Our engineering college enters a disc-throwing robot contest each year. The student team needs one robot for this season that drives about the field and throws foam discs at floor-level targets, plus a pit stand.

1. Quantity: one robot and one stand a year.
2. The disc is given: 240 mm across, 30 mm thick, up to 0.1 kg. The robot starts with 50 on board and must be able to throw them all in a three-minute match, with driving and aiming included.
3. Range: 2 to 4.5 m.
4. Aim without moving the base: at least 25° to each side, and from level to 40° up.
5. It drives in any direction without turning first, at 1.2 m/s or more. One operator uses a hand controller. The robot must be able to measure its distance to the field fence.
6. Contest limits: 25 kg without discs and stand; 1,500 x 1,500 mm on the floor and 1,800 mm high, with everything extended; batteries of 24 V nominal at most.
7. If compressed air is used, it is stored in plastic drink bottles at 6 bar at most. One fill must last for all 50 throws.
8. An emergency stop cuts every motor and releases the air from anything that it drives. Nothing may fall, and nothing may restart by itself.
9. Two people refill it with discs in under a minute, without tools.
10. The stand holds the wheels at least 75 mm off the floor, so that we can run them in the pit.
11. Indoor use on a dry, flat floor; a season of practice and about ten matches.
12. Materials and bought parts: 6,000 euros. Our own hours are free.
13. It is built by our light-metal workshop. Nobody there can weld thin aluminium, and there is no money for moulds. Metal stock comes in inch sizes.

---

**Where fifty discs can go**

Fifty discs in one pile are 1,500 mm high. On top of a base about 200 mm tall, that puts the top disc at 1.7 m and leaves 0.1 m under the 1.8 m limit, too little for a feeder. So I take two magazines of 25, each 750 mm high, and give each its own launcher. Two magazines with one launcher would need a cross feed as well.

A magazine above the launcher could drop discs by gravity, but the launcher has to turn and tilt under it, and 2.5 kg of discs would stand very high. I put the stacks at the rear and lift them. The top disc is pushed forward onto a tray about 1,015 mm above the pit floor. The lanes are 600 mm apart in a cage whose posts stand 1,100 by 920 mm apart.

**The throw**

Spinning wheels could throw a disc, but they need more motors and time to recover. I choose an arm swung by air: the energy is stored before the match, and pressure sets the speed. The arm's row of acetal rollers pushes the disc along a rubber-banded oval guide, so it leaves with spin.

The last roller is 191 mm from the pivot. At 2,000°/s it moves at 34.9 x 0.191 = 6.7 m/s; I count on 6.6. From 0.91 m above the field, ballistics give 2.8 m when level and about 5.3 m at the best angle. Shorter throws use less pressure.

The disc's flight takes 0.5 x 0.1 x 6.6² = 2.2 J, its spin at most as much again if it rolls without slipping, and I estimate 1.4 J for the arm. A 20 mm cylinder at 2.5 bar gives 78 N over 93 mm, or 7.3 J, which leaves at least 1.5 J for friction and throttling. At 4 bar its 125 N on a 58 mm crank makes about 7 N m.

A urethane buffer stops the crank before the piston runs out of stroke. I estimate that blow at 27 N m. A set screw on a flat would work loose, so a hardened 4 mm dowel crosses the 10 mm spindle: 27 / 0.010 = 2,700 N on 12.6 mm², or 215 MPa in shear. The drilled spindle itself sees about 210 MPa at every throw, before the notch effect of its hole; its fatigue strength has to be worked out before release. The spindle is 42CrMo4 and the arm is laser-cut 7075.

A small gear motor shifts the front guide's tail 3 mm each way with an eccentric, to trim the throw. Even 20 N from the disc asks only 0.06 N m of its 0.6.

**Aiming and lifting with one motor type**

Yaw, pitch and lift must all hold when power is cut. Servo gearboxes with brakes would do it, but six of them would eat the budget. One type of worm gear motor, 2 N m at 40 rpm, serves all six axes, and the worm is the brake.

- Yaw: 18 to 66 teeth, rated 5 N m, ±30°. Reaching 60°/s in 0.1 s with an estimated 0.12 kg m² takes 1.3 N m.
- Pitch: 18 teeth on a 60-tooth sector, rated 5.5 N m, 0 to 45°. The waiting disc lies over the pitch axis. If the 2.3 kg launcher were 100 mm out of balance, it would ask 2.3 N m.
- Lift: a 48 mm pinion on a rack, rated 79 N over 720 mm. Discs and carriage weigh about 31 N.

Both launchers hang on one cross beam. With about 35 N at each, 250 mm from the side rails, a 15.9 mm tube would sag some 8 mm. The 25.4 mm tube with a 1 mm wall sags about 2 mm, so I use that.

**Pushing a disc 560 mm**

A cylinder with a 560 mm stroke is over 1.1 m long with its rod out, longer than the cage. Instead, a 16 x 200 cylinder pulls a pair of gears along a fixed rack. The 20-tooth gear rolls, and the 36-tooth one drives the pusher's rack. Travel is 200 x (20 + 36) / 20 = 560 mm. At 2 bar the rod pulls 35 N, so the fingers have 12 N, against 0.6 N of disc friction. The pusher runs on a miniature ball rail.

**Driving**

Steered wheels need four more axes, so I choose mecanum wheels. They are slowest on the diagonal. A 300 rpm motor straight on a 100 mm wheel gives 1.57 m/s, but only 1.11 m/s diagonally, which is too slow. Gears of 48 to 36 teeth make it 2.09 and 1.48 m/s. Rated torque is 0.95 N m a wheel, so four push with 76 N; for 32 kg loaded, that is 2.4 m/s².

Each 8 mm axle runs in two bearings behind the wheel. If two wheels carry everything, the axle sees about 160 N, 43 mm out from the section where its flat begins. The rollers' side thrust, 52 N at 50 mm radius, can add to that: (160 x 43 + 52 x 50) / 41.6 mm³ is some 230 MPa, two thirds of C45's yield. But the axle turns under that load, so the stress reverses with every turn, and the end of the flat is a notch. Its life isn't shown: I still have to calculate it for the real mix of loads, and if it falls short, the axle needs a quenched and tempered steel.

Bare, each pair of gears could draw a finger in above or below its mesh. A sintered guard on the corner plate fills both run-ins, 1.2 mm off the teeth, and rings the gears. Its front is open, so that they still come off; there the wheel's side plate stands 7.5 mm before the mesh. The four guards weigh about 50 g with their screws.

**A frame without welds**

Bolted slot profile weighs around 0.4 kg/m. Square 6063 tube, 12.7 x 1 mm, weighs 0.13 kg/m. I saw and drill it, and join it with 3.2 mm blind rivets, either where tubes cross or through laser-cut 5052 gussets. A bolt across a hollow tube would crush it, so no fastener clamps across the hollow. Where one has to be set from inside the tube, the opposite wall has a hole for the tool.

Bearing blocks and yokes are milled, since their bores set the axes. Awkward shapes such as carriages, pushers and motor mounts are sintered in PA12: no mould, and ribs cost nothing. The drive, lift and feed gears are acetal and run dry; yaw and pitch have steel pinions on aluminium gears. The drive gears and the lift's pinions sit on metal cores, so that the set screw has its thread in metal.

**Air, power and leads**

Eight 1.5 L bottles hold 12 L. A throw takes about 0.21 L of free air and its feed 0.25 L. Fifty take 23 L, which lowers the store by 1.9 bar to 4.1, still above the 2.5 bar that a throw needs.

A 22.2 V pack feeds the motors, valves and launcher boards, and an 11.1 V pack the main board. The motor pack holds 2.2 Ah: at 17 A, a three-minute match takes 0.85 Ah, and at 25C it can give 55 A, against a peak of 45. A 4 Ah pack would weigh some 0.26 kg more. Two stop buttons in series drop both motor relays. The valves then centre and vent both ends of each cylinder, and only the start button closes the relays again. A laser range finder and two sprung measuring wheels give the position.

Each launcher's air tube and pitch leads pass through the hollow yaw spindle. Its other leads hang in slack loops. The lift motor's lead hangs in a U between a clip on the carriage and one fixed at mid-stroke, so the bend moves only half as far as the lift.

**Building and refilling**

The stand comes first, and the base is riveted together on it. Then come the cage, the drive corners, the boards and packs on the deck, the yaw and pitch units, and each lane's launcher, magazine and feed head. Bottles, stop buttons, measuring wheels and nets come last. Wheels and drive gears come off by their set screws, but a damaged frame tube must be drilled out; I accept that for the weight. To refill, set the tray level and straight ahead with its arm drawn back, lower the lift, press a stop button so that arm and pusher lose their air, undo two thumb screws, take off the rear guide and slide 24 discs in, 4 mm under the parked fingers. The 25th goes in from the front, over the tray.

**Check against the brief**

1. One robot and stand: met; nothing needs a mould.
2. Fifty discs: room met. Feeding takes 1 s out, 1 s back and 0.3 s to lift, so about 2.5 s a disc. The tray must be at zero pitch and straight ahead for that; turning back and aiming again adds up to 1.8 s. With both lanes at work, 25 such rounds take some 108 s, which leaves 72 s for driving. To be tested.
3. Range 2 to 4.5 m: calculated; to be tested, because a disc also glides.
4. Aim: met, ±30° and 0 to 45°.
5. Speed: met, 1.48 m/s on the diagonal, or 1.37 with the 24 V motors at 22.2 V. Hand control and fence distance: to be tested.
6. Size: met, under 1.25 x 1.1 m at full yaw and under 1.3 m high on the stand. Voltage: met. Mass: missed. I budgeted 25.5 kg with the 0.5 kg stand, but the pieces add up to about 26.7 kg without stand or cables. At least 1.7 kg must come out before the weigh-in. Before release, lighter worm motors, at the cost of some reserve, and a lighter frame must bring it under the limit with the cables in. The motors' torque against the loads above, their mounts and the frame's stiffness have to be worked out for that.
7. Air: 4.1 bar left by calculation; leakage to be tested. The store is drink bottles with a 6 bar relief valve; the pressure at which it really opens must be checked on the gauge, with the bottles' tube off and its port plugged, before the first full charge.
8. Stop: missed in one point, the rest to be proved before the first run. The worms hold lifts and launchers, but on a raised tray the vented arm can swing down by its own weight. Before release, each striker's spindle must get a sprung friction washer that holds it, at the cost of some throwing pressure. At 45° I estimate that the arm and its linkage put 0.14 N m on the spindle; the washer's force, its grip when worn and its room under the spindle's flange have to be worked out and tried. The wheels roll out, and the bottles stay charged until the dump valve is opened.
9. Refill in a minute: to be tested.
10. Stand: met. The drive wheels clear the floor by 101 mm and the measuring wheels by 94.
11. A season's wear: to be tested, once the fatigue lives of the axles and striker spindles have been worked out. Past the guards, the wheel gears' outboard teeth stay bare, and with a wheel off the mesh lies open from the front, so hands stay off while the motors are live. That hazard stays open: a removable cover must close both places before the robot is released, and its room beside the corner plate's rivets has yet to be found.
12. Cost: not costed. The shared worm motor, riveted tube and two like lanes serve it. Every part must be priced before ordering; above 6,000 euros, plain distance sensors replace the scanning range finder.
13. Workshop: met; no welds, no moulds, inch stock.

The model still has the heavier worm motors and frame, and it doesn't yet have the strikers' friction washers or the drive gears' removable covers.

design.py (build123d, millimetres) builds the pieces and their assembly, and ends with product, the parts list, where each made piece names the folder of its shop programs. Its other words: bodies: what moves as one, the first standing still; joins: how the copies of a body hold; joints: a tree, each at 0 in the pose drawn; stops: copies that meet at the end of a range; loops: pins that close a linkage; couples: gears, screws, belts and cables; cables: drawn only; order: each copy with the way it comes from, and how far; show: about six seconds of the product at work; beside: lies by the product; yearly: how many are made in a year; spec: the ratings, loads, sizes and flows of such a product; drives: what moves each axis; tools: tool points with their payload. Part 1 of 6:

FILE: design.py
"""Disc-throwing contest robot: mecanum base, two magazines and two aimed bat launchers, on its pit stand."""
import math
from collections import defaultdict
from contextlib import contextmanager
from functools import cache

from build123d import *


# ---- Stock
TUBE = 12.7
POST = 15.875
BEAM = 25.4
BRACE = 9.525
ROD = 7.938
HALF = TUBE / 2
WALL = 1
TUBE_CORNER = 0.4
GUSSET_T = 1.52
PLATE_T = 3.04
MDF_T = 3
RIVET_HOLE = 3.3
CLEARANCE = {3: 3.4, 4: 4.5}
COARSE_M3 = 3.6  # ISO 273 coarse, where a printed piece is centred by something else
NUT_H = {3: 4, 4: 5}  # lock nuts; screws in tapped holes and set screws get threadlocker
HEAD_HOLE = {3: 6, 4: 8}  # lets a screw's head into a tube
NUT_HOLE = 9  # lets an M3 nut and its socket into a tube
RIVETER_HOLE = 7  # lets a rivet and the riveter's long nose into a tube
WASHER = {3: 0.5, 4: 1, 6: 1.6, 8: 1.6}
SCREW_LENGTHS = (6, 8, 10, 12, 16, 20, 25, 30, 35, 40, 45, 50, 55, 60, 65, 70)
SLIDE_PLAY = 0.3  # a side, on printed guides
LEAD_IN = 0.4
# Fits: bearing seats and the bores of gears, sector, crank, yoke and pitch blocks are H7; the shafts in them are g6, a push fit
PIN_D = 3  # roll pins, in drilled holes, locate what sets a gear mesh or an axis
PIN_SEAT = 6.5

# ---- Frame
SPAN = 1100  # between the posts' centres
DEPTH = 920
Z_LOW = 135
Z_BASE = 210
Z_TOP = 930
Z_BED = 954
Z_MID = 1068
Z_REAR = 1158
POST_X = SPAN / 2
OUT_X = POST_X + POST / 2
OUT_Y = -POST / 2
RING_X = OUT_X - HALF  # the base rails lie flush with the posts' outer faces
RING_Y = OUT_Y + HALF
LOW_RAIL_X = 455
BED_RAIL_X = (-480, 525)
SPLICE_X = (-455, 75, 470)
MID_POST_Y = 600
STAND_X = 445
SADDLE = (3, 14, 0.5, 4)  # a fork on each stand post: wall, height, play a side, flare
KEEL_BRACE_Y = (600, 750)
BED_PLUG = (BEAM - 2 * WALL - 0.1, 16)  # side, length
BED_PLUG_SCREWS = [(x, y) for x in (-7, 7) for y in (-7, 7)]
BED_PLUG_TAP = 10
HANGER_RIVETS = [(x, (BEAM + POST) / 2) for x in (-45, -15, 15, 45)]
CORNER_HOLES = ((18, 0), (42, 0), (0, 4), (0, 42))
BRACE_HEAD, BRACE_FOOT = CORNER_HOLES[2], CORNER_HOLES[0]  # a side brace shares a rivet with the gusset at each end
TEE_HOLES = ((-18, 0), (18, 0), (0, 18), (0, 40))
CROSS_HOLES = [(x, y * (Z_BASE - Z_LOW) / 2) for x in (-42, 42) for y in (-1, 1)]
SPLICE_HOLES = [(x, y * (Z_BED - Z_TOP) / 2) for x in (-14, 14) for y in (-1, 1)]
NET_MESH = 40
NET_CORD = 0.4
TIE = (4, 1)  # tape: width, thickness
SIDE_NET_TOP = 890

# ---- Discs and magazines
DISC_D = 240
DISC_T = 30
DISC_WEB = 10
STACK = 25  # discs in a full magazine
LANE_X = 300
STACK_Y = 785
THROW = 1400
FEED_Z = 1026  # underside of the top disc
SPARES = {"Blue stack": (31, [(-770, 1805)]), "Red stack": (31, [(-505, 1800), (-258, 1797), (-70, 2015)])}  # on the floor behind the robot: discs, places
STRINGER_U = 117.3  # from the lane's middle
GUIDE_U = STRINGER_U + (TUBE + ROD) / 2
GUIDE_SPREAD = 30
GUIDE_Y = (STACK_Y - GUIDE_SPREAD, STACK_Y + GUIDE_SPREAD)
OUTER_BEARER_X = LANE_X + STRINGER_U
INNER_BEARER_X = LANE_X - GUIDE_U - (TUBE + ROD) / 2
Z_BEARER = Z_BASE - TUBE
STRUT_X = OUTER_BEARER_X - TUBE
KEEL_X = STRUT_X - TUBE
Z_KEEL = Z_LOW + TUBE

# ---- Gears
MODULE = 1.5
PRESSURE_ANGLE = 20
BACKLASH = 0.12
FACE = 8
RACK_FACE = 7.94
HUB_L = 7.5
NOSE_L = 0.8  # bears on a bearing's inner ring only
SET_SCREW_Z = FACE + HUB_L / 2
CORE = (19.05, 8, 11)  # hexagonal metal core of an acetal gear: across the flats, bore, nose diameter
CORE_BORE = 19  # the broach starts from it
CORE_SEAT = CORE[0] - 0.03  # a press fit
GEARS = {  # teeth, hub diameter, bore, nose diameter
    "Motor gear": (48, 28, CORE_BORE, 0),
    "Wheel gear": (36, 28, CORE_BORE, 0),
    "Yaw gear": (66, 30, 17, 19.5),
    "Pinion": (18, 18, 8, 0),
    "Lift pinion": (32, 28, CORE_BORE, 0),
}
SECTOR_TEETH = 60
SECTOR_SPAN = (-15, 57)
SECTOR_T = 9.53
SECTOR_HUB = 13
SECTOR_SCREW_ANGLE = 155

# ---- Flanged ball bearings: bore, outside, width, flange diameter, flange thickness
BEARINGS = {"Axle bearing": (8, 22, 7, 25, 1.5), "Pivot bearing": (10, 19, 5, 21, 1), "Yaw bearing": (17, 26, 5, 28, 1), "Striker bearing": (10, 22, 6, 25, 1.5)}

# ---- Drive corners
WHEEL_D = 100
WHEEL_W = 50
WHEEL_BOSS = 10
ROLLERS = 9
ROLLER_D = 18
ROLLER_L = 46
WHEEL_X = 513
WHEEL_HUB = 22  # from the wheel's middle to its hub's inner face
WHEEL_SPACER = 6  # takes the rollers' inward thrust to the bearing
AXLE_Z = 151
AXLE_D = 8
AXLE_FLAT = 7
DRIVE_CENTRES = MODULE * (GEARS["Motor gear"][0] + GEARS["Wheel gear"][0]) / 2
CORNER_Y = 46  # the corner plate's rear face
HOUSING_D = 28
HOUSING_L = 32
HOUSING_FLANGE = (44, 3)
HOUSING_HOLES = [(18 * math.cos(math.radians(a)), 18 * math.sin(math.radians(a))) for a in (60, 180, 300)]
HOUSING_Y = CORNER_Y - PLATE_T - HOUSING_FLANGE[1]
GEAR_Y = HOUSING_Y - BEARINGS["Axle bearing"][4] - NOSE_L - HUB_L - FACE
WHEEL_Y = GEAR_Y - WHEEL_SPACER - WHEEL_HUB
AXLE_HEAD_Y = HOUSING_Y + HOUSING_L + BEARINGS["Axle bearing"][4]
AXLE_L = 114
AXLE_FLAT_L = 78
CORNER_RIVETS = [(STRUT_X - WHEEL_X, y) for y in (10, 30)] + [(RING_X - TUBE - WHEEL_X, y) for y in (-8, 44)]  # the outer pair straddles the axle
GUARD = (1.2, 1.5, 3)  # round the drive gears: gap to the teeth, wall, foot
GUARD_FOOT = (-47, -24, 24)  # from the axle: inner and outer edge, half height
GUARD_TIP = 15  # its wedges begin so far over and under the mesh
GUARD_END = 20  # further outboard, the corner plate's rivets need room
GUARD_HOLES = [(-35.5, z) for z in (-8, 8)]
# planetary gear motors: diameter, gearbox, motor and encoder lengths, pilot, pilot height, bolt circle, shaft, flat, shaft length
WHEEL_MOTOR = (36, 33, 66, 14, 22, 2.5, 28, 8, 7, 25)
GUIDE_MOTOR = (36, 20, 22, 5, 16, 2, 28, 6, 5.5, 16)

# ---- Worm gear motor 58 x 40, for yaw, pitch and lift
WORM_BOX = (58, 40, 33)
WORM_END = 18
WORM_CAN = (31.5, 52)
WORM_ENCODER = (34, 14)
WORM_SHAFT = (8, 7, 15)  # diameter, across the flat, length
WORM_BOSS = 13
WORM_PILOT = WORM_BOSS + 0.1  # the drilled hole that centres it
WORM_HOLES = [(x, y) for x in (-35, 13) for y in (-15, 15)]
PINION_LIFT = PLATE_T + 1 + HUB_L + FACE  # from the motor's face to the pinion's outer face

# ---- Yaw
PIVOT_Y = 230
PITCH_Z = 990
BED_TOP = Z_TOP - POST / 2
YAW_BLOCK = (52, 32, BEAM)
YAW_BLOCK_SCREWS = [(x, BEAM / 2 + z) for x in (-19.5, 19.5) for z in (-7, 7)]
YAW_BLOCK_PINS = [(x, BEAM / 2) for x in (-19.5, 19.5)]
YAW_BLOCK_TAP = 12
BED_V = -(YAW_BLOCK[1] + BEAM) / 2
YAW_CENTRES = MODULE * (GEARS["Yaw gear"][0] + GEARS["Pinion"][0]) / 2
YAW_FLANGE = (38, 5)
YAW_SHOULDER = 1.5
YAW_PILOT = 4
YAW_BORE = 12
GROMMET = (10.4, 16.5, 3.5, 6)  # bore, head, its height, shank length
YOKE_Z = BED_TOP + BEARINGS["Yaw bearing"][4] + YAW_SHOULDER + YAW_FLANGE[1]
YAW_SHIM = 2.5
YAW_GEAR_Z = BED_TOP - BEAM - BEARINGS["Yaw bearing"][4] - YAW_SHIM - NOSE_L - HUB_L - FACE
MOTOR_BLOCK = (44, 9.525, 28.575)  # between the bed beam and the left yaw motor's plate
# The left yaw motor hangs under the bed beam; the right one stands before it. Its plate's drop, its pins, the pinion's bearing, shaft up or down
YAW_DRIVES = {-1: (MOTOR_BLOCK[2], 35, 0, 1), 1: (0, 8, -80, -1)}
YAW_FLAT = 16.5
MOTOR_PLATE_HOLES = [(x, -BED_V) for x in (-20, -52)]
MOTOR_PLATE_PINS = [(x, -BED_V) for x in (-28, -44)]
MOTOR_BLOCK_X = (MOTOR_PLATE_HOLES[0][0] + MOTOR_PLATE_HOLES[1][0]) / 2
HOME_WINDOW = (15, 26.5)  # diameter, radius: a hole in the yaw gear, over the home sensor's eye on one side of straight ahead only
HOME_ANGLE = 180 + 2 * math.degrees(math.asin(HOME_WINDOW[0] / 4 / HOME_WINDOW[1]))
YOKE_HOLES = [(x, y) for x in (-13, 13) for y in (-7.5, 7.5)]
YOKE_T = 7
YOKE_W = 25.4
YOKE_U = 50  # the ears' outer faces
YOKE_TOP = 13
YAW_RANGE = 30

# ---- Pitch; u runs across the tray, v to its rear and w up from the pitch axis
ROLL = 5
PITCH_RANGE = 45
PITCH_D = 10
PITCH_FLAT = 9.5
PITCH_CENTRES = MODULE * (SECTOR_TEETH + GEARS["Pinion"][0]) / 2
PITCH_MESH = 25  # the pinion lies so many degrees under straight ahead
PITCH_MOTOR_V = -PITCH_CENTRES * math.cos(math.radians(PITCH_MESH))
PITCH_MOTOR_W = -PITCH_CENTRES * math.sin(math.radians(PITCH_MESH))
EAR_SCREWS_W = (-22, -40)
EAR_PINS = [(v, -31) for v in (-7, 7)]
PITCH_SENSOR = (-22, -20)
COLLAR = (20, 10)
SECTOR_U = YOKE_U + BEARINGS["Pivot bearing"][4] + COLLAR[1]
PITCH_BLOCK = (34, 10)  # length, depth under the axis
PITCH_BLOCK_BOLT_V = 11.5
PITCH_BLOCK_TAP = 13

# ---- Launcher
CROSS_W = 4
RUN_W = CROSS_W + TUBE
TRAY_W = RUN_W + HALF
TRAY_T = 2
FACE_W = TRAY_W + TRAY_T
RUN_U = 138
SIDE_U = 209
CROSS_V = (-219, 30, 200)
NOSE_V = CROSS_V[0] - HALF
RUN_END_V = CROSS_V[2] + HALF
TAIL_V = 330
TAIL_U = 60  # the tray's tail tapers to this half width, and so dips inside the side top rails at every yaw and pitch
SPINE_U = 0
TRAY_RIVET_V = (-205, -98, 60, 185)
SPINE_RIVET_V = (70, 235, 315)
SHAFT_SPACERS = {"Long shaft spacer": 70.6, "Short shaft spacer": 61.1}  # the shoulders of the left and the right pitch block
DISC_STOP = (30, 12, 55)  # width, height over the tray, length of its ramp
DISC_STOP_V = 121
DISC_STOP_RIVETS = (7, 18)
DISC_STOP_FLOOR = RACK_FACE - TRAY_T
FENCE_W = 92
SILL_END_V = CROSS_V[1] + TUBE + HALF  # a longer sill would meet the bed beam
FENCE_END_V = {-1: CROSS_V[2] + TUBE + HALF, 1: 120}  # the right launcher's rail ends clear of the side top rail
GANTRY_V = -25
GANTRY_W = 169
GANTRY_U = (-13, SIDE_U - TUBE)  # the arm's free end, the post
KNEE_HOLES = ((14, 0), (32, 0), (0, 3), (0, 24))
LEG_U = -120
LEG_L = 45
HALF_DISC_U = 10
HALF_DISC_W = (64, 159.5)  # its cut edge and its top
HALF_DISC_BOLT_U = 7
HALF_DISC_BOLT_W = HALF_DISC_W[1] - DISC_T / 2
HANGER = (40, 3, 14)  # width, wall, half the distance of its rivets
OVALS = {"Front": ((0, 0, 28), (-8, -165, 20)), "Rear": ((0, 0, 33), (-11, 70, 22))}  # the centre and the radius of each end, over the band
OVAL_H = 24
OVAL_TILT = 3.5  # nose down
OVAL_BAND = 2
OVAL_RIM = 3
OVAL_STAYS = {"Front": (-165, -124, -83, -42, 0), "Rear": (0, 35, 70)}
OVAL_GAP = 3
OVAL_W = FACE_W + OVAL_GAP
OVAL_U = 176  # the front oval's tail, on the guide spindle
REAR_OVAL_AT = (158, 97)
REAR_OVAL_BOLTS = [(RUN_U - REAR_OVAL_AT[0], v) for v in OVAL_STAYS["Rear"][::2]]
REAR_OVAL_SEAT = 8
OVAL_POST = OVALS["Front"][1][:2]  # the front oval turns on a post in its nose
OVAL_POST_D = 8
OVAL_POST_L = 25
OVAL_HUB = (14, 21.2)  # it leaves 0.6 of end play on the post
OVAL_HUB_W = CROSS_W + HALF + 2 * WASHER[8]
GUIDE_SPINDLE = (12.7, 11.2, 6)  # diameter, across the flat, journal
GUIDE_BUSH = (8, 12, 1.5)  # outside, flange, flange thickness
GUIDE_MOUNT = (24, 8, 26, 3)  # half width, rise over the fence rail, depth under its top, wall
GUIDE_MOUNT_T = 5
GUIDE_MOUNT_BOLT_V = (-34, -4)
GUIDE_TOP_W = FENCE_W + HALF + GUIDE_MOUNT[1]
GUIDE_SCREW_W = GUIDE_TOP_W - 5
ECCENTRIC = (24, 3, 30, 2)  # diameter, throw, flange, flange thickness
ECCENTRIC_H = 8
GUIDE_RANGE = (-90, 90)  # moves the front oval's tail by the throw each way
GUIDE_LUG = (30, 6, 14)  # radius, top and bottom under the oval; the motor homes with it against the fence sill
GUIDE_LUG_ANGLE = 180 - GUIDE_RANGE[1] - math.degrees(math.acos((SIDE_U - HALF - OVAL_U) / GUIDE_LUG[0]))

# ---- Striker; angles from +u, seen from above
STRIKER_BLOCK = (27, 54, 22.225)  # width, length, height
STRIKER_BOLT_V = 22
STRIKER_PIN_V = 14
STRIKER_TAP = 9
BACKING = (64, TUBE - 2 * WALL - 0.3)  # length and width of the strip under the heads of the block's screws
STRIKER_U = -RUN_U - HALF - STRIKER_BLOCK[0] / 2
STRIKER_V = -55
STRIKER_FLANGE = (34, 5)
STRIKER_SHOULDER = 1.5
ARM_W = TRAY_W + BEARINGS["Striker bearing"][4] + STRIKER_SHOULDER + STRIKER_FLANGE[1]
ARM_L = 196
ARM_H = 18  # between the arm's plate and its front strip
ARM_SETBACK = 16  # the row of rollers lies so far behind the pivot
ARM_KNEE = 101  # where that row begins
ARM_HUB = 20  # half the side of the root's frame
ARM_WALL = 3
ARM_PILOT = 4
ARM_SLEEVE = 6
ARM_ROLLER = (12.7, 17.5)  # diameter, length: the disc spins against them as it rolls along the front oval
ARM_ROLLER_X = [109 + 13.5 * k for k in range(7)]
ARM_ROOT_BOLT_X = (26, 92)
ARM_HOLES = [(13 * math.cos(math.radians(a)), 13 * math.sin(math.radians(a))) for a in range(45, 360, 90)]
PRONG_W = 10
PRONG_AT = (45, 29)  # the rear prong follows the rollers, and sweeps out a disc that has ridden over them
PRONG_ANGLE = 11
PRONG_L = 162
PRONG_H = 25
PRONG_BOLT_X = (5, 92, 152)
PAD = (80, 6)  # length, ribs
STRIP = (9, 2)  # width, thickness
COCKED, POSED, THROWN = 78, -20, -32
MEETS, PARTS = 60, -13  # the rollers are on the disc between these angles
CRANK_R = 58
CRANK_T = 9.53
CRANK_HUB = 12
CRANK_WIDTH = 15
CRANK_LAG = 58
CRANK_SHIM = 0.5  # keeps the cylinder over the bed beam with the tray raised and turned
CRANK_PIN_ANGLE = 130
CRANK_DOWEL = (4, 20)  # pressed through hub and spindle, ISO 286 H7/p6
CRANK_DOWEL_OVER = 0.016  # the middle of p6
BLOCK_W = TRAY_W - STRIKER_BLOCK[2]
CRANK_W = BLOCK_W - BEARINGS["Striker bearing"][4] - CRANK_SHIM - CRANK_T
BUFFER = (34, 13)  # gives 5.5 mm under 480 N
BUFFER_PIN = (10, 36)
BUFFER_R = 48  # from the spindle
BUFFER_BOSS = 10
BUFFER_SCREW_Z = 8
BUFFER_ANGLE = THROWN - CRANK_LAG - math.degrees(math.asin((BUFFER[0] + CRANK_WIDTH) / 2 / BUFFER_R))
SHOULDER_L = 16  # ISO 7379 8 x 16
SHOULDER_THREAD = 11
ROD_END_W = 12
ROD_END_L = 36
ROD_END_REACH = 20.5  # from the rod's tip to the eye; set so that the piston bottoms with the arm cocked
ROD_NUT = 4
CYLINDER_W = CRANK_W - SHOULDER_L + ROD_END_W / 2
ANCHOR = 19.05
ANCHOR_U = SPINE_U - HALF - ANCHOR / 2  # in the corner between the spine and the rear cross tube
ANCHOR_V = CROSS_V[2] - HALF - ANCHOR / 2
ANCHOR_W = CYLINDER_W + SHOULDER_L / 2
ANCHOR_BOLT_V = 5
ANCHOR_TAP = (SHOULDER_THREAD + 4, SHOULDER_THREAD + 2)  # depths of drill and thread
# ISO 6432 cylinders: bore, stroke, barrel, cap diameter, cap length, nose thread, nose length, rod, shoulder to thread, thread length, shoulder to pivot, eye radius, eye width, pivot hole, port
STRIKER_CYLINDER = (20, 100, 21.3, 27, 16, 22, 20, 8, 24, 20, 171, 11, 15.8, 8, 9.73)
FEED_CYLINDER = (16, 200, 17.3, 20, 12, 16, 17, 6, 22, 16, 260, 8, 12, 6, 5)
VALVE = (92, 32, 15)
VALVE_HOLE_X = 11
VALVE_PORTS = (-12, 0, 12)
VALVE_END = -22
VALVE_EXHAUSTS = (-10, -20)
REED_INSET = 32
ELBOW = (12, 16)  # height of the tube, reach

# ---- Lift
MAST_Y = STACK_Y - DISC_D / 2 - 3 - HALF
MAST_U = 21
MAST_TOP = FEED_Z - 6
MAST_RAIL_Y = MAST_Y - TUBE - MDF_T
HEAD_STAY = (26, 10)
HEAD_BOLT_U = 3
WING = (112, 47)  # the head's wings: half width, half the gap for the carriage
SWING_R = 345  # room for a launcher's tail
WING_WINDOW = ((52, -49), (84, 40))  # place, size
HEAD_RAIL_Y = MAST_RAIL_Y - HEAD_STAY[1]
Z_HEAD_RAIL = BED_TOP - HALF
LADDER_W = 35
LADDER_WINDOW = 22
LIFT_TRAVEL = (STACK - 1) * DISC_T
PLATFORM_T = 1.9
PLATFORM_RING = (98, 112)
PLATFORM_HOLES = ((-20, -60), (20, -60), (-20, 8), (20, 8))
JAW_H = 80
JAW_T = 4
CARRIAGE_H = 85
CARRIAGE_Z = FEED_Z - PLATFORM_T - CARRIAGE_H
RACK = (12.7, RACK_FACE)  # depth, face
RACK_GAPS = 163
RACK_PITCH = math.pi * MODULE
RACK_RIVETS = [14 + k * 185 for k in range(5)]
RACK_RIVET_Y = MODULE - RACK[0] + 4.7
LIFT_AXIS_Y = HALF - MODULE + MODULE * GEARS["Lift pinion"][0] / 2
LIFT_MOTOR_U = 5.5
CARRIAGE_RIBS = {-1: -MAST_U - HALF - SLIDE_PLAY - JAW_T, 1: LIFT_MOTOR_U + WORM_BOX[2] + 6}  # their outer faces
SENSOR_PLATE_RIVETS = [(y, 0) for y in (-GUIDE_SPREAD, GUIDE_SPREAD)]
GATE_HOLES = [(0, z) for z in (18, 40)]  # the rear guide comes off by two thumb screws, and the stack slides in from behind
GATE_PLAY = 0.5
GATE_CRANK = 12.5  # sets the rear guide in, close behind the stack
GATE_WEB = 8.5  # from the thumb screw
GATE_BEND_R = GUSSET_T
RIVET_NUT = (6, 9, 1, 8.7)  # hole, head, its height, length as set
THUMB_SCREW_L = 12

# ---- The lift motor's lead, and the nylon P-clip at each end of its loop
LIFT_LEAD_D = 4  # six fine-stranded cores, made for constant flexing
LEAD_BEND_R = 4 * LIFT_LEAD_D  # where it lies still
RIB_TIE = (105, 57)  # it is tied to the inboard rib so far behind the mast's middle and over the jaws' foot
CLIP_LUG = (60, 50, 14)  # one on each of the carriage's jaws: its hole from the mast's middle and over the jaws' foot, its width
LEAD_PLATE_Z = CARRIAGE_Z + CLIP_LUG[1] - LIFT_TRAVEL / 2  # the fixed clip lies at mid-stroke
LEAD_PLATE_RIVETS = [(0, z) for z in (-8, 8)]
LEAD_PLATE_REACH = 20  # from the side guide's middle to the clip's screw
LOOP_DROP = 25  # from the lower clip to the loop's bend, at either end of the stroke
CLIP_D = 4  # diameter of the cable or bundle that it holds
CLIP_W = 10  # width of the band
CLIP_T = 1.2  # thickness of the band
CLIP_BEND = 1  # inner radius of the upper leg's bend
CLIP_HOLE = 4.4  # screw hole
CLIP_HX = 10.0  # from the cable's axis to the screw
CLIP_END = 15.0  # from the cable's axis to the legs' end
CLIP_LEGS = 2 * CLIP_T + 0.2  # over both legs, under the washer

# ---- Transfer
Z_FEED_BEAM = Z_REAR + TUBE
FEED_TOP = Z_FEED_BEAM + HALF
Z_LOW_STRINGER = Z_MID + TUBE
HEAD_DEPTH = Z_FEED_BEAM - Z_LOW_STRINGER
FEED_CROSS_Y = 310
FEED_BEAM_U = -10
FEED_BEAMS = {"Left stringer": -STRINGER_U, "Feed beam": FEED_BEAM_U, "Right stringer": STRINGER_U}
HEAD_PLATE_T = 1.9
HEAD_PLATE_RIVETS = [(u, 0) for u in (-100, -35, 35, 100)] + [(u, y) for u in FEED_BEAMS.values() for y in (13, 22)]
HEAD_HANGER_Y = {-1: (410, 555), 1: (502,)}  # in a head's left and right side
HEAD_POST_Y = HEAD_RAIL_Y + TUBE
WEB_T = 2
WEBS = {"Left web": (575, 790), "Right web": (590, 745)}  # from y to y
WEB_INSET = 10
MID_STAY_X = POST_X - POST / 2 - HALF - TUBE
FEED_STROKE = FEED_CYLINDER[1]
FEED_TEETH = {"Feed pinion": 20, "Feed gear": 36}  # pinned together: the rod rolls the pinion along a fixed rack, and the gear drives the pusher's rack
FEED_PINION_R, FEED_GEAR_R = (MODULE * teeth / 2 for teeth in FEED_TEETH.values())
FEED_TRAVEL = FEED_STROKE * (FEED_PINION_R + FEED_GEAR_R) / FEED_PINION_R
FEED_GEAR_PINS = [(0, -9), (0, 9)]
FEED_GEAR_Z = RACK_FACE + WASHER[6]  # over the beam's top
FEED_PIN = (6, 25)  # a spacer on an M3 bolt
PINION_X = -23.5  # from the feed beam
PINION_Y = 563
KEEPER = (48, 3.5, 4)  # the gears' carriage: length, wall, floor
KEEPER_BACK = 8  # the wall behind the pusher's rack
KEEPER_BOLT_Y = 16
DRAW_START = 19  # behind the pinion
KEEPER_RIVETS_Y = (36, 52)
FEED_RACKS = {"Feed rack": (50, (14, 118, 222)), "Pusher rack": (93, (7, 21))}  # gaps, holes
FEED_RACK_Y = PINION_Y - 45.5 * RACK_PITCH  # its front end
PUSHER_RACK_Y = PINION_Y + 87.5 * RACK_PITCH  # its rear end
RAIL = (595, 9, 6.5)  # miniature ball rail, size 9
RAIL_Y = 319
RAIL_HOLES = [7.5 + 20 * k for k in range(30)]
RAIL_SINK = 3.5
RAIL_SCREWS = (1, 5, 9, 13, 17, 21, 25, 29)
SLIDER = (29, 20, 10)  # length, width, height over the rail's seat
SLIDER_Y = RAIL_Y + (RAIL[0] + FEED_TRAVEL) / 2
SLIDER_HOLES = [(x, y) for x in (-7.5, 7.5) for y in (-5, 5)]
PUSHER_Z = Z_FEED_BEAM - HALF - SLIDER[2]
PUSHER_T = 5
PUSHER_ARM = (-82, -72)  # from the feed beam
FINGER = (6.35, 104)  # diameter, length: two of them cradle the disc's rim
FINGER_U = 42
FINGER_GAP = 3
FINGER_Y = STACK_Y + round(math.sqrt(((DISC_D + FINGER[0]) / 2) ** 2 - FINGER_U ** 2)) + FINGER_GAP
FINGER_Z = FEED_Z + 4
FINGER_BAR = (7, 12, 13, 24)  # thickness, height; side and height of its end blocks
FINGER_BAR_Z = FINGER_Z + FINGER[1] - FINGER_BAR[3]
FINGER_BAR_BOLT_U = 9
NOSE_Y = 590
NOSE_WALL = 6
FEED_AXIS = (22, 13)  # the cylinder, beside the feed beam's middle and over its top
CROSSHEAD = (8, 12, 42)  # the thickness of its lug; where its saddle begins and ends
CROSSHEAD_NUT = 3.2
CROSSHEAD_Y = NOSE_Y + FEED_STROKE + FEED_CYLINDER[8] + CROSSHEAD_NUT
CROSSHEAD_RIVETS_Y = (18, 36)
FEED_VALVE_Y = 745
FEED_REGULATOR_AT = (645, 1123)  # y and z, on the left web
BRACKET_T = 3
BRACKET_RIVETS_Y = (13, 28)

# ---- Air store
BOTTLE_D = 92
BOTTLE_H = 285  # under the neck's ring
NECK_D = 28  # PCO 1810
NECK_H = 19.5  # over the ring, which is 1.5 thick
CAP_H = 17
CAP_DEPTH = 14  # to its gasket, as squeezed on the neck's lip
CAP_Z = NECK_H - CAP_DEPTH
NECK_WASHER = (34, CAP_Z - MDF_T)  # foam, 3.5 thick when free; drawn as squeezed between the cap and the neck plate
BOTTLE_X = (-465, -345, -225)
BOTTLE_Y = (85, 180, 275)
BOTTLES = [(x, y) for x in BOTTLE_X for y in BOTTLE_Y][:6] + [(BOTTLE_X[2], y) for y in BOTTLE_Y[1:]]
NECK_REACH = (BOTTLE_Y[1] - BOTTLE_Y[0]) / 2
NECK_RIVETS = [(x, NECK_REACH) for x in (11, 29)]
Z_BOTTLE_SIDE = 490
Z_NECK = Z_BOTTLE_SIDE + TUBE + HALF
MANIFOLD = (150, 15.875, 25.4)
MANIFOLD_Y = 685
MANIFOLD_BORE_Z = 17.5
MANIFOLD_PORTS = [15 + 24 * k for k in range(6)]
MANIFOLD_TAP = 7.2
MANIFOLD_BOLTS = (27, 123)
G18 = (9.73, 0.907, 8.8)  # G1/8: outside, pitch, core
REGULATOR = (80, 56, 32)
REGULATOR_MOUTH = 47  # from its middle
REGULATOR_PORTS = (-18, 0, 18)  # the inlet, then an outlet for each channel
REGULATOR_PORT_Z = 22
REGULATOR_HOLE_X = 54
UNIT_RAIL_Y = 715
TWIN_REGULATOR_X = -84
TEE = (20, 20)  # height of the tubes, reach

# ---- Deck and electrics
DECK_T = 1.5
DECK_X = (-INNER_BEARER_X - HALF, OUTER_BEARER_X + HALF)
DECK_Y = (24, 520)
Z_DECK = Z_BEARER + HALF + DECK_T
DECK_BEARER_X = (-12, 296)
DECK_RIVETS = [(x, y) for x in (-INNER_BEARER_X, INNER_BEARER_X, OUTER_BEARER_X, *DECK_BEARER_X) for y in (34, 270, 510)]
VOLTS = 22.2
WHEEL_AMPS = 7.2  # a wheel driver's limit
LAUNCHER_AMPS = 8  # four bridges at their limits
BOARD = (120, 90, 1.6)
BOARD_HOLES = [(x, y) for x in (-55, 55) for y in (-40, 40)]
BOARD_LIFT = 10
SUPPORT_HOLE = 4
BOARDS = [("Power board", (-85, 170)), ("Launcher board", (10, 75)), ("Launcher board", (140, 75)), ("Main board", (60, 430))]
SHELF = (130, 120)  # it carries the main board over the loom
SHELF_HOLES = [(x, y) for x in (-56, 56) for y in (-53, 53)]
DRIVER = (70, 56, 1.6)
DRIVER_HOLES = [(x, y) for x in (-30, 30) for y in (-23, 23)]
DRIVER_SPACER = 22
DRIVER_RACK = (80, 255)
DRIVER_RACK_W = 5 * DRIVER_SPACER + 4 * DRIVER[2]
DRIVER_X = [(k + 1) * DRIVER_SPACER + k * DRIVER[2] - DRIVER_RACK_W / 2 for k in range(4)]
DRIVER_RACK_BOLTS = [(x, 0) for x in (-48, 48)]
DRIVER_Z = 74
WHEELS = [f"{end} {hand} wheel" for hand in ("left", "right") for end in ("front", "rear")]
SENSORS = ("yaw home", "pitch home", "lift home", "disc count", "striker in", "striker out", "feed in", "feed out")
PLUGS = {  # where each lead meets its board
    "Power board": {"pack": (50, 0), "stop": (-42, -39), "start": (-31, -39), "status": (-54, -22), "left": (-5, -39), "right": (13, -39)} | {wheel: (18 * k - 41, 39) for k, wheel in enumerate(WHEELS)},
    "Launcher board": {"power": (-53, 20), "bus": (-54, -16), "striker valve": (54, 26), "feed valve": (54, 12), "regulator": (54, -3), "feed regulator": (54, -17)}
    | {motor: (24 * k - 38, 39) for k, motor in enumerate(("yaw", "pitch", "lift", "guide"))} | {sensor: (11 * k - 38.5, -40) for k, sensor in enumerate(SENSORS)},
    "Main board": {"pack": (-53, 20), "status": (-54, -20), "radio": (54, 14), "scanner": (54, -6)}
    | {name: (15 * k - 37.5, 40) for k, name in enumerate([f"{wheel} encoder" for wheel in WHEELS] + ["left odometer", "right odometer"])}
    | {name: (14 * k - 35, -40) for k, name in enumerate(["left bus", "right bus", *WHEELS])},
    "Wheel driver": {"power": (-18, 20), "signal": (0, 17.5), "motor": (18, 17.5)},
}
PACKS = {"Motor pack": ((320, 105), (120, 115, 48)), "Logic pack": ((-100, 330), (70, 115, 55))}  # place, size in its bag
STRAP = (20, 1.2)
PANEL = (90, 150, 3)
PANEL_AT = (350, 170)
PILLAR = 65
PANEL_HOLES = [(x, y) for x in (-38, 38) for y in (8, 68)]
PANEL_SWITCHES = [(x, 52) for x in (-18, 18)]
PANEL_FUSES = [(x, 24) for x in (-18, 18)]
PANEL_CUTOUT = (30.2, 22.2)
PANEL_SOCKETS = {"Motor": ((-18, 5), (16, 8.4)), "Logic": ((18, 5), (10.6, 5.6))}  # XT60 and XT30, for the packs' plugs: place, cut-out
PLUG_H = 16
START_AT = (-24, -20)
START_HOLE = 12
SCANNER = (60, 42, 45)  # side, height of its base and of its head
SCANNER_AT = (413, 440)
CRADLE = (16, 2.5, 3)  # height of the scanner's seat, wall, floor
CRADLE_BOLTS = [(OUTER_BEARER_X - SCANNER_AT[0], y) for y in (-39, 39)]
SCANNER_HOLES = [(x, y) for x in (-20, 20) for y in (-20, 20)]
STOP_BOX = (46, 40, 28)
STOP_BOLT_X = 30
STOP_BUTTONS = {"Stop base": ((450, DEPTH - RING_Y, Z_REAR), 12), "Low stop base": ((0, UNIT_RAIL_Y, Z_BASE), 42)}  # place on its rail, height over the rail's middle
STOP_WALL = 3
SENSOR = (24, 10, 6)
SENSOR_GRIP = 2.8
SENSOR_EYE = SENSOR[0] - SENSOR[1]  # from its screw
RECEIVER = (70, 55, 22)
RECEIVER_Y = 665
ODOMETER_Y = 700
ODOMETER_D = 48
ODOMETER_DROP = 22  # on the floor the leaf is bent 6 mm and presses with 4 N
LEAF = (105, 32, 0.76)
LEAF_BOLT = 10

X, Y, Z = Vector(1, 0, 0), Vector(0, 1, 0), Vector(0, 0, 1)
UP = (Align.CENTER, Align.CENTER, Align.MIN)
DOWN = (Align.CENTER, Align.CENTER, Align.MAX)

RIVETS = {"Lap rivet": 2 * WALL, "Short rivet": GUSSET_T + WALL, "Tray rivet": TRAY_T + WALL, "Brace rivet": GUSSET_T + 2 * WALL, "Rivet": PLATE_T + WALL, "Long rivet": RACK[1] + WALL}  # grip
TUBES = {  # side, length
    "Stand rail": (TUBE, 2 * STAND_X - TUBE),
    "Stand tie": (TUBE, DEPTH - 2 * RING_Y - TUBE),
    "Stand post": (TUBE, Z_LOW - HALF - SADDLE[0]),
    "Low end rail": (TUBE, 2 * LOW_RAIL_X),
    "Low side rail": (TUBE, DEPTH - 2 * CORNER_Y),
    "Left keel": (TUBE, DEPTH - 2 * OUT_Y),
    "Right keel": (TUBE, DEPTH - 2 * OUT_Y),
    "Keel brace": (TUBE, round(math.hypot(KEEL_BRACE_Y[1] - KEEL_BRACE_Y[0], Z_BEARER - Z_KEEL), 1) + TUBE),
    "Deck bearer": (TUBE, MAST_RAIL_Y + HALF - OUT_Y),
    "Left outer bearer": (TUBE, DEPTH - 2 * OUT_Y),
    "Left inner bearer": (TUBE, DEPTH - 2 * OUT_Y),
    "Right inner bearer": (TUBE, DEPTH - 2 * OUT_Y),
    "Right outer bearer": (TUBE, DEPTH - 2 * OUT_Y),
    "End strut": (TUBE, Z_BASE - Z_LOW + TUBE),
    "Side strut": (TUBE, Z_BASE - Z_LOW + TUBE),
    "Inner strut": (TUBE, Z_BEARER - Z_KEEL + TUBE),
    "Front base rail": (TUBE, SPAN - POST),
    "Rear base rail": (TUBE, SPAN - POST),
    "Left base rail": (TUBE, DEPTH - POST),
    "Right base rail": (TUBE, DEPTH - POST),
    "Mast rail": (TUBE, 2 * (RING_X - HALF)),
    "Unit rail": (TUBE, 2 * INNER_BEARER_X + TUBE),
    "Left front post": (POST, Z_TOP + POST / 2 - Z_BASE + HALF),
    "Right front post": (POST, Z_TOP + POST / 2 - Z_BASE + HALF),
    "Left rear post": (POST, Z_REAR - Z_BASE + TUBE),
    "Right rear post": (POST, Z_REAR - Z_BASE + TUBE),
    "Front top rail": (POST, SPAN - POST),
    "Side top rail": (POST, DEPTH - POST),
    "Bed rail": (POST, BED_RAIL_X[1] - BED_RAIL_X[0]),
    "Rear top rail": (TUBE, SPAN - POST),
    "Rear mid rail": (TUBE, SPAN - POST),
    "Mid post": (TUBE, Z_MID + TUBE + HALF - BED_TOP),
    "Mid stay": (TUBE, DEPTH - OUT_Y - MID_POST_Y + HALF),
    "Brace": (BRACE, round(math.hypot(DEPTH - BRACE_FOOT[0], Z_TOP - BRACE_HEAD[1] - Z_BASE), 1) + TUBE),
    "Bed beam": (BEAM, 2 * OUT_X),
    "Head rail": (TUBE, 2 * OUT_X),
    "Rack mast": (TUBE, MAST_TOP - Z_BASE + HALF),
    "Plain mast": (TUBE, MAST_TOP - Z_BASE + HALF),
    "Side guide": (ROD, Z_LOW_STRINGER - Z_BEARER + TUBE),
    "Rear guide": (BRACE, Z_MID - Z_BASE - TUBE - 2 * GATE_PLAY),
    "Guide tie": (TUBE, MID_STAY_X - LANE_X - STRINGER_U + TUBE),
    "Feed cross tube": (TUBE, 2 * STRINGER_U + TUBE),
    **{piece: (TUBE, DEPTH - OUT_Y - FEED_CROSS_Y - HALF) for piece in FEED_BEAMS},
    "Left low stringer": (TUBE, DEPTH - OUT_Y - HEAD_HANGER_Y[-1][0] + HALF),
    "Right low stringer": (TUBE, DEPTH - OUT_Y - HEAD_HANGER_Y[1][0] + HALF),
    "Head hanger": (TUBE, HEAD_DEPTH + TUBE),
    "Head post": (TUBE, Z_LOW_STRINGER - Z_HEAD_RAIL + TUBE),
    "Draw bar": (BRACE, CROSSHEAD_Y + CROSSHEAD[2] - PINION_Y - DRAW_START),
    "Bottle side rail": (TUBE, DEPTH + TUBE),
    "Bottle rail": (TUBE, POST_X - POST / 2 - INNER_BEARER_X - HALF),
    "Bottle post": (TUBE, Z_NECK - Z_BEARER + HALF),
    "Front cross tube": (TUBE, RUN_U + SIDE_U + 2 * TUBE),
    "Middle cross tube": (TUBE, RUN_U + SIDE_U + 2 * TUBE),
    "Rear cross tube": (TUBE, RUN_U + SIDE_U + 2 * TUBE),
    "Short cross tube": (TUBE, 2 * RUN_U + TUBE),
    "Oval bearer": (TUBE, SIDE_U - RUN_U + TUBE),
    "Left runner": (TUBE, RUN_END_V - NOSE_V),
    "Right runner": (TUBE, RUN_END_V - NOSE_V),
    "Spine": (TUBE, TAIL_V - CROSS_V[1]),
    "Fence sill": (TUBE, SILL_END_V - NOSE_V),
    "Fence rail": (TUBE, FENCE_END_V[-1] - NOSE_V),
    "Short fence rail": (TUBE, FENCE_END_V[1] - NOSE_V),
    "Front fence post": (TUBE, FENCE_W - CROSS_W + TUBE),
    "Fence post": (TUBE, FENCE_W - CROSS_W + TUBE),
    "Gantry post": (TUBE, GANTRY_W - FENCE_W + GUIDE_MOUNT[2]),
    "Gantry arm": (TUBE, GANTRY_U[1] - HALF - GANTRY_U[0]),
    "Rest leg": (TUBE, LEG_L),
}


# ======================================================================== Features that many pieces share
def polar(radius, angle):
    return radius * math.cos(math.radians(angle)), radius * math.sin(math.radians(angle))


def pose(at, z=Z, x=None):
    """A place by its origin and the directions of its z and x axes."""
    z = Vector(z)
    return Location(Plane(Vector(at), x_dir=x or (Y if abs(z.X) > 0.9 else X - z * z.X), z_dir=z))


def block(x, y, z, mode=Mode.ADD):
    """A box between two values on each axis."""
    with Locations((sum(x) / 2, sum(y) / 2, sum(z) / 2)):
        Box(abs(x[1] - x[0]), abs(y[1] - y[0]), abs(z[1] - z[0]), mode=mode)


def boss(at, way, d, length, mode=Mode.ADD):
    with Locations(pose(at, way)):
        Cylinder(d / 2, length, align=UP, mode=mode)


def hole(at, way, d, depth):
    boss(at, way, d, depth, Mode.SUBTRACT)


def tap(at, way, d, depth):
    """A blind M3 or M4 thread; the drill goes 3 further."""
    hole(at, way, {3: 2.5, 4: 3.3}[d], depth + 3)
    hole(at, way, d, depth)


def lead_in(at, way, d):
    """The chamfer at the mouth of a bore."""
    with Locations(pose(at, way)):
        Cone(d / 2 + LEAD_IN, d / 2, LEAD_IN, align=UP, mode=Mode.SUBTRACT)


def lead_ins(d, length):
    """At both mouths of a bore along the z axis."""
    lead_in((0, 0, 0), Z, d)
    lead_in((0, 0, length), -Z, d)


def sketch_holes(points, d):
    with Locations(*points):
        Circle(d / 2, mode=Mode.SUBTRACT)


def half_section(points):
    """The face that a turned piece is revolved from: (diameter, z) round its half section."""
    with BuildSketch(Plane.XZ) as section:
        with BuildLine():
            Polyline(*[(d / 2, z) for d, z in points], close=True)
        make_face()
    return section.sketch


def motor_holes(motor):
    return [polar(motor[6] / 2, angle) for angle in range(45, 360, 90)]


@cache
def gear_outline(teeth):
    """Involute teeth, the first on +x."""
    angle, pitch = math.radians(PRESSURE_ANGLE), MODULE * teeth / 2
    base, root, tip = pitch * math.cos(angle), pitch - 1.25 * MODULE, pitch + MODULE
    foot = max(base, root)

    def flank(radius, side, tooth):
        roll = math.acos(min(base / radius, 1))
        half = (math.pi * MODULE / 2 - BACKLASH) / (2 * pitch) + math.tan(angle) - angle - math.tan(roll) + roll
        return polar(radius, 360 * tooth / teeth + side * math.degrees(half))

    edges = []
    for tooth in range(teeth):
        for side in (-1, 1):
            edges.append(Edge.make_three_point_arc(*[flank(radius, side, tooth) for radius in (foot, (foot + tip) / 2, tip)]))
            if foot > root:
                edges.append(Edge.make_line(flank(root, side, tooth), flank(foot, side, tooth)))
        edges.append(Edge.make_line(flank(tip, -1, tooth), flank(tip, 1, tooth)))
        edges.append(Edge.make_line(flank(root, 1, tooth), flank(root, -1, tooth + 1)))
    outline = Face(Wire(edges))
    return outline if outline.normal_at().Z > 0 else -outline


# ======================================================================== Frame
def wall_holes(piece):
    """A tube is drilled wherever a screw, rivet or tool crosses one of its walls: (place, way in, diameter)."""
    side, length = TUBES[piece]
    found = set()
    for place in COPIES[piece]:
        plane = Plane(place)
        for head, way, depth, d in HOLES:
            start = plane.to_local_coords(head)
            along = plane.to_local_coords(head + way) - start
            if not 0 < start.X < length or max(abs(along.Y), abs(along.Z)) < 0.999:
                continue
            for sign in (-1, 1):
                reach = sign * (side - WALL) / 2 - start.dot(along)
                face = start + along * (sign * side / 2 - start.dot(along))
                if 0 < reach < depth and max(abs(face.Y), abs(face.Z)) < side / 2 + 0.01:
                    found.add((tuple(round(v, 4) + 0.0 for v in face), tuple(round(-sign * v) for v in along), d))
    return sorted(found)


def make_tube(piece):
    side, length = TUBES[piece]
    with BuildPart() as tube:
        with BuildSketch(Plane.YZ):
            RectangleRounded(side, side, TUBE_CORNER)
            Rectangle(side - 2 * WALL, side - 2 * WALL, mode=Mode.SUBTRACT)
        extrude(amount=length)
        for at, way, d in wall_holes(piece):
            hole(at, way, d, 2 * WALL)
    return tube.part


def make_corner_gusset():
    reach = CORNER_HOLES[1][0] + HALF
    with BuildPart() as gusset:
        with BuildSketch() as outline:
            Polygon((-HALF, -HALF), (reach, -HALF), (reach, HALF), (HALF, reach), (-HALF, reach), align=None)
            fillet(outline.vertices(), 3)
            sketch_holes(CORNER_HOLES, RIVET_HOLE)
        extrude(amount=GUSSET_T)
    return gusset.part


def make_tee_gusset():
    wide, reach = TEE_HOLES[1][0] + HALF, TEE_HOLES[3][1] + HALF
    with BuildPart() as gusset:
        with BuildSketch() as outline:
            Polygon((-wide, -HALF), (wide, -HALF), (wide, HALF), (HALF, reach), (-HALF, reach), (-wide, HALF), align=None)
            fillet(outline.vertices(), 3)
            sketch_holes(TEE_HOLES, RIVET_HOLE)
        extrude(amount=GUSSET_T)
    return gusset.part


def make_cross_plate():
    with BuildPart() as plate:
        with BuildSketch() as outline:
            for corner in CROSS_HOLES[:2]:
                SlotCenterPoint((0, 0), corner, TUBE)
            fillet([v for v in outline.vertices() if math.hypot(v.X, v.Y) < TUBE], 14)
            sketch_holes(CROSS_HOLES, RIVET_HOLE)
        extrude(amount=GUSSET_T)
    return plate.part


def make_splice_plate():
    with BuildPart() as plate:
        with BuildSketch():
            RectangleRounded(44, Z_BED - Z_TOP + POST, 3)
            sketch_holes(SPLICE_HOLES, RIVET_HOLE)
        extrude(amount=GUSSET_T)
    return plate.part

def make_stand_fork():
    """A low end rail lies on z = 0, between flared cheeks; the wall toward +x stands before the rail's end."""
    (wall, height, play, flare), plug = SADDLE, HALF - WALL - 0.15
    cheek, end = HALF + play, LOW_RAIL_X - STAND_X + play
    with BuildPart() as fork:
        with BuildSketch(Plane.YZ.offset(-end)):
            Polygon((0, -wall), (cheek + wall, -wall), (cheek + wall, height / 3), (cheek + flare + wall / 2, height), (cheek + flare, height), (cheek, height / 2), (cheek, 0), (0, 0), align=None)
            mirror(about=Plane.YZ)
        extrude(amount=2 * end + wall)
        with BuildSketch(Plane.XZ):
            Polygon((end, 0), (end + wall, 0), (end + wall, height), (end + wall - 1, height), (end, height / 2), align=None)
        extrude(amount=cheek + 1, both=True)
        block((-plug, plug), (-plug, plug), (-wall - 15, -wall))
        chamfer(fork.edges().group_by(Axis.Z)[0], 1)
    return fork.part


def make_bed_plug():
    """It fills an end of the bed beam, which lies on z = 0."""
    side, length = BED_PLUG
    with BuildPart() as plug:
        with BuildSketch():
            RectangleRounded(side, side, 1.5)
        extrude(amount=length)
        for x, y in BED_PLUG_SCREWS:
            tap((x, y, 0), Z, 4, BED_PLUG_TAP)
    return plug.part


def make_bed_hanger():
    """The bed beam's middle lies on the origin. Its rivets and screws carry the launchers' weight and recoil in shear."""
    wide, low, top = HANGER_RIVETS[-1][0] + 7, BEAM / 2, BEAM / 2 + POST
    with BuildPart() as hanger:
        with BuildSketch() as outline:
            Polygon((-low - 2, -low), (low + 2, -low), (wide, low), (wide, top), (-wide, top), (-wide, low), align=None)
            fillet(outline.vertices(), 3)
            sketch_holes(HANGER_RIVETS, RIVET_HOLE)
            sketch_holes(BED_PLUG_SCREWS, 4.2)
        extrude(amount=GUSSET_T)
    return hanger.part


def net(width, height):
    """Knotted mesh; the knots are left off."""
    across, up = round(width / NET_MESH), round(height / NET_MESH)
    dx, dy = (width - NET_CORD) / across, (height - NET_CORD) / up
    meshes = [Wire.make_rect(dx - NET_CORD, dy - NET_CORD).moved(place) for place in GridLocations(dx, dy, across, up).local_locations]
    with BuildPart() as mesh:
        extrude(Face(Wire.make_rect(width, height), meshes), amount=NET_CORD, dir=Z)
    return mesh.part


def make_front_net():
    return net(SPAN - POST, BED_TOP - Z_BASE - HALF)


def make_side_net():
    return net(DEPTH - POST, SIDE_NET_TOP - Z_BASE - HALF)


def net_tie(side):
    """A hook and loop tape, closed round a tube along z; it is stitched to the nets' edge cords on the tube's +x and +y faces."""
    inner, (width, thick) = side + NET_CORD, TIE
    with BuildPart() as tie:
        with BuildSketch():
            with Locations((NET_CORD / 2, NET_CORD / 2)):
                RectangleRounded(inner + 2 * thick, inner + 2 * thick, thick)
                Rectangle(inner, inner, mode=Mode.SUBTRACT)
        extrude(amount=width / 2, both=True)
        block((-side / 2 - 3.6, -side / 2), (-2.5, 2.5), (-2.3, 2.3))
    return tie.part


# ======================================================================== Gears
def gear_blank(piece):
    teeth, hub, bore, nose = GEARS[piece]
    tip, end = MODULE * (teeth + 2), FACE + HUB_L
    front = [(nose, end), (nose, end + NOSE_L)] if nose else []
    last = end + NOSE_L * bool(nose)
    return [(bore, 0), (tip, 0), (tip, FACE), (hub, FACE), (hub, end - LEAD_IN), (hub - 2 * LEAD_IN, end), *front, (bore + 2 * LEAD_IN, last), (bore, last - LEAD_IN)]


def spur_gear(piece):
    teeth, hub, bore, _ = GEARS[piece]
    boss_section = half_section([(bore, FACE), *gear_blank(piece)[3:]])
    with BuildPart() as gear:
        extrude(gear_outline(teeth), amount=FACE)
        revolve(boss_section, Axis.Z)
        hole((0, 0, 0), Z, bore, FACE)
        if bore == CORE_BORE:
            with BuildSketch():
                RegularPolygon(CORE_SEAT / 2, 6, major_radius=False, rotation=30)
            extrude(amount=FACE + HUB_L, mode=Mode.SUBTRACT)
            hole((0, 0, SET_SCREW_Z), X, 4.2, hub)  # the core's set screw stands in it, and locks the gear lengthwise
        else:
            hole((0, 0, SET_SCREW_Z), X, 4, hub)  # M4 set screw, on the shaft's flat
        if piece == "Yaw gear":
            hole((*polar(HOME_WINDOW[1], HOME_ANGLE), 0), Z, HOME_WINDOW[0], FACE)
    return gear.part


def gear_core_section():
    (flats, bore, nose), end = CORE, FACE + HUB_L
    return [(bore, 0), (flats + 4, 0), (flats + 4, end - 2), (flats, end), (nose, end), (nose, end + NOSE_L), (bore + 2 * LEAD_IN, end + NOSE_L), (bore, end + NOSE_L - LEAD_IN)]


def make_gear_core():
    """Its hexagon drives the acetal gear; the set screw has its thread in metal."""
    section = half_section(gear_core_section())
    with BuildPart() as core:
        with BuildSketch():
            RegularPolygon(CORE[0] / 2, 6, major_radius=False, rotation=30)
        extrude(amount=FACE + HUB_L + NOSE_L)
        revolve(section, Axis.Z, mode=Mode.INTERSECT)
        hole((0, 0, SET_SCREW_Z), X, 4, CORE[0])  # M4 set screw, on the shaft's flat
    return core.part


def make_motor_gear():
    return spur_gear("Motor gear")


def make_wheel_gear():
    return spur_gear("Wheel gear")


def make_yaw_gear():
    return spur_gear("Yaw gear")


def make_pinion():
    return spur_gear("Pinion")


def make_lift_pinion():
    return spur_gear("Lift pinion")


def sector_blank():
    tip = MODULE * (SECTOR_TEETH + 2) / 2
    with BuildSketch() as blank:
        Circle(tip)
        Polygon((0, 0), polar(2 * tip, SECTOR_SPAN[0]), polar(2 * tip, SECTOR_SPAN[1]), align=None, mode=Mode.INTERSECT)
        Circle(SECTOR_HUB)
        fillet([v for v in blank.vertices() if abs(math.hypot(v.X, v.Y) - SECTOR_HUB) < 0.01 and v.X > 0 and abs(v.Y) > 1], 6)
        sketch_holes([polar(28, sum(SECTOR_SPAN) / 2)], 16)
        sketch_holes([(0, 0)], PITCH_D)
    return blank.sketch


def make_sector():
    blank = sector_blank()
    with BuildPart() as sector:
        extrude(blank, amount=SECTOR_T)
        extrude(gear_outline(SECTOR_TEETH), amount=SECTOR_T, mode=Mode.INTERSECT)
        hole((0, 0, SECTOR_T / 2), polar(1, SECTOR_SCREW_ANGLE), 5, 2 * SECTOR_HUB)  # M5 set screw
        lead_ins(PITCH_D, SECTOR_T)
    return sector.part


def rack_blank(gaps, holes):
    """The pitch line lies on y = 0."""
    with BuildSketch() as blank:
        with Locations((0, MODULE)):
            Rectangle(gaps * RACK_PITCH, RACK[0], align=(Align.MIN, Align.MAX))
        sketch_holes([(x, RACK_RIVET_Y) for x in holes], RIVET_HOLE)
    return blank.sketch


def toothed_rack(gaps, holes):
    slope, half, deep = math.tan(math.radians(PRESSURE_ANGLE)), RACK_PITCH / 4 + BACKLASH / 2, 1.25 * MODULE
    blank = rack_blank(gaps, holes)
    with BuildPart() as rack:
        with BuildSketch():
            add(blank)
            with Locations(*[((k + 0.5) * RACK_PITCH, 0) for k in range(gaps)]):
                Polygon((-half - MODULE * slope, MODULE), (-half + deep * slope, -deep), (half - deep * slope, -deep), (half + MODULE * slope, MODULE), align=None, mode=Mode.SUBTRACT)
        extrude(amount=RACK[1])
    return rack.part


def make_rack():
    return toothed_rack(RACK_GAPS, RACK_RIVETS)


def make_feed_rack():
    return toothed_rack(*FEED_RACKS["Feed rack"])


def make_pusher_rack():
    return toothed_rack(*FEED_RACKS["Pusher rack"])


def flat_gear(piece):
    with BuildPart() as gear:
        extrude(gear_outline(FEED_TEETH[piece]), amount=RACK_FACE)
        hole((0, 0, 0), Z, FEED_PIN[0] + 0.1, RACK_FACE)
        for x, y in FEED_GEAR_PINS:
            hole((x, y, 0), Z, PIN_D, RACK_FACE)
    return gear.part


def make_feed_pinion():
    return flat_gear("Feed pinion")


def make_feed_gear():
    return flat_gear("Feed gear")


# ======================================================================== Drive corner
def make_corner_plate():
    """The axle lies on the origin."""
    inner, outer = CORNER_RIVETS[0][0] - HALF, CORNER_RIVETS[2][0] + HALF
    with BuildPart() as plate:
        with BuildSketch() as outline:
            Polygon((inner, -24), (outer, -24), (outer, 51), (14, 51), (-12, 24), (inner + 34, 24), (inner + 14, 37), (inner, 37), align=None)
            fillet(outline.vertices(), 4)
            sketch_holes([(0, 0)], HOUSING_D + 0.2)
            sketch_holes([(-DRIVE_CENTRES, 0)], WHEEL_MOTOR[4] + 0.2)
            sketch_holes([(x - DRIVE_CENTRES, y) for x, y in motor_holes(WHEEL_MOTOR)], 3.2)
            sketch_holes(HOUSING_HOLES + GUARD_HOLES, 3)  # M3
            sketch_holes(CORNER_RIVETS, RIVET_HOLE)
        extrude(amount=PLATE_T)
    return plate.part
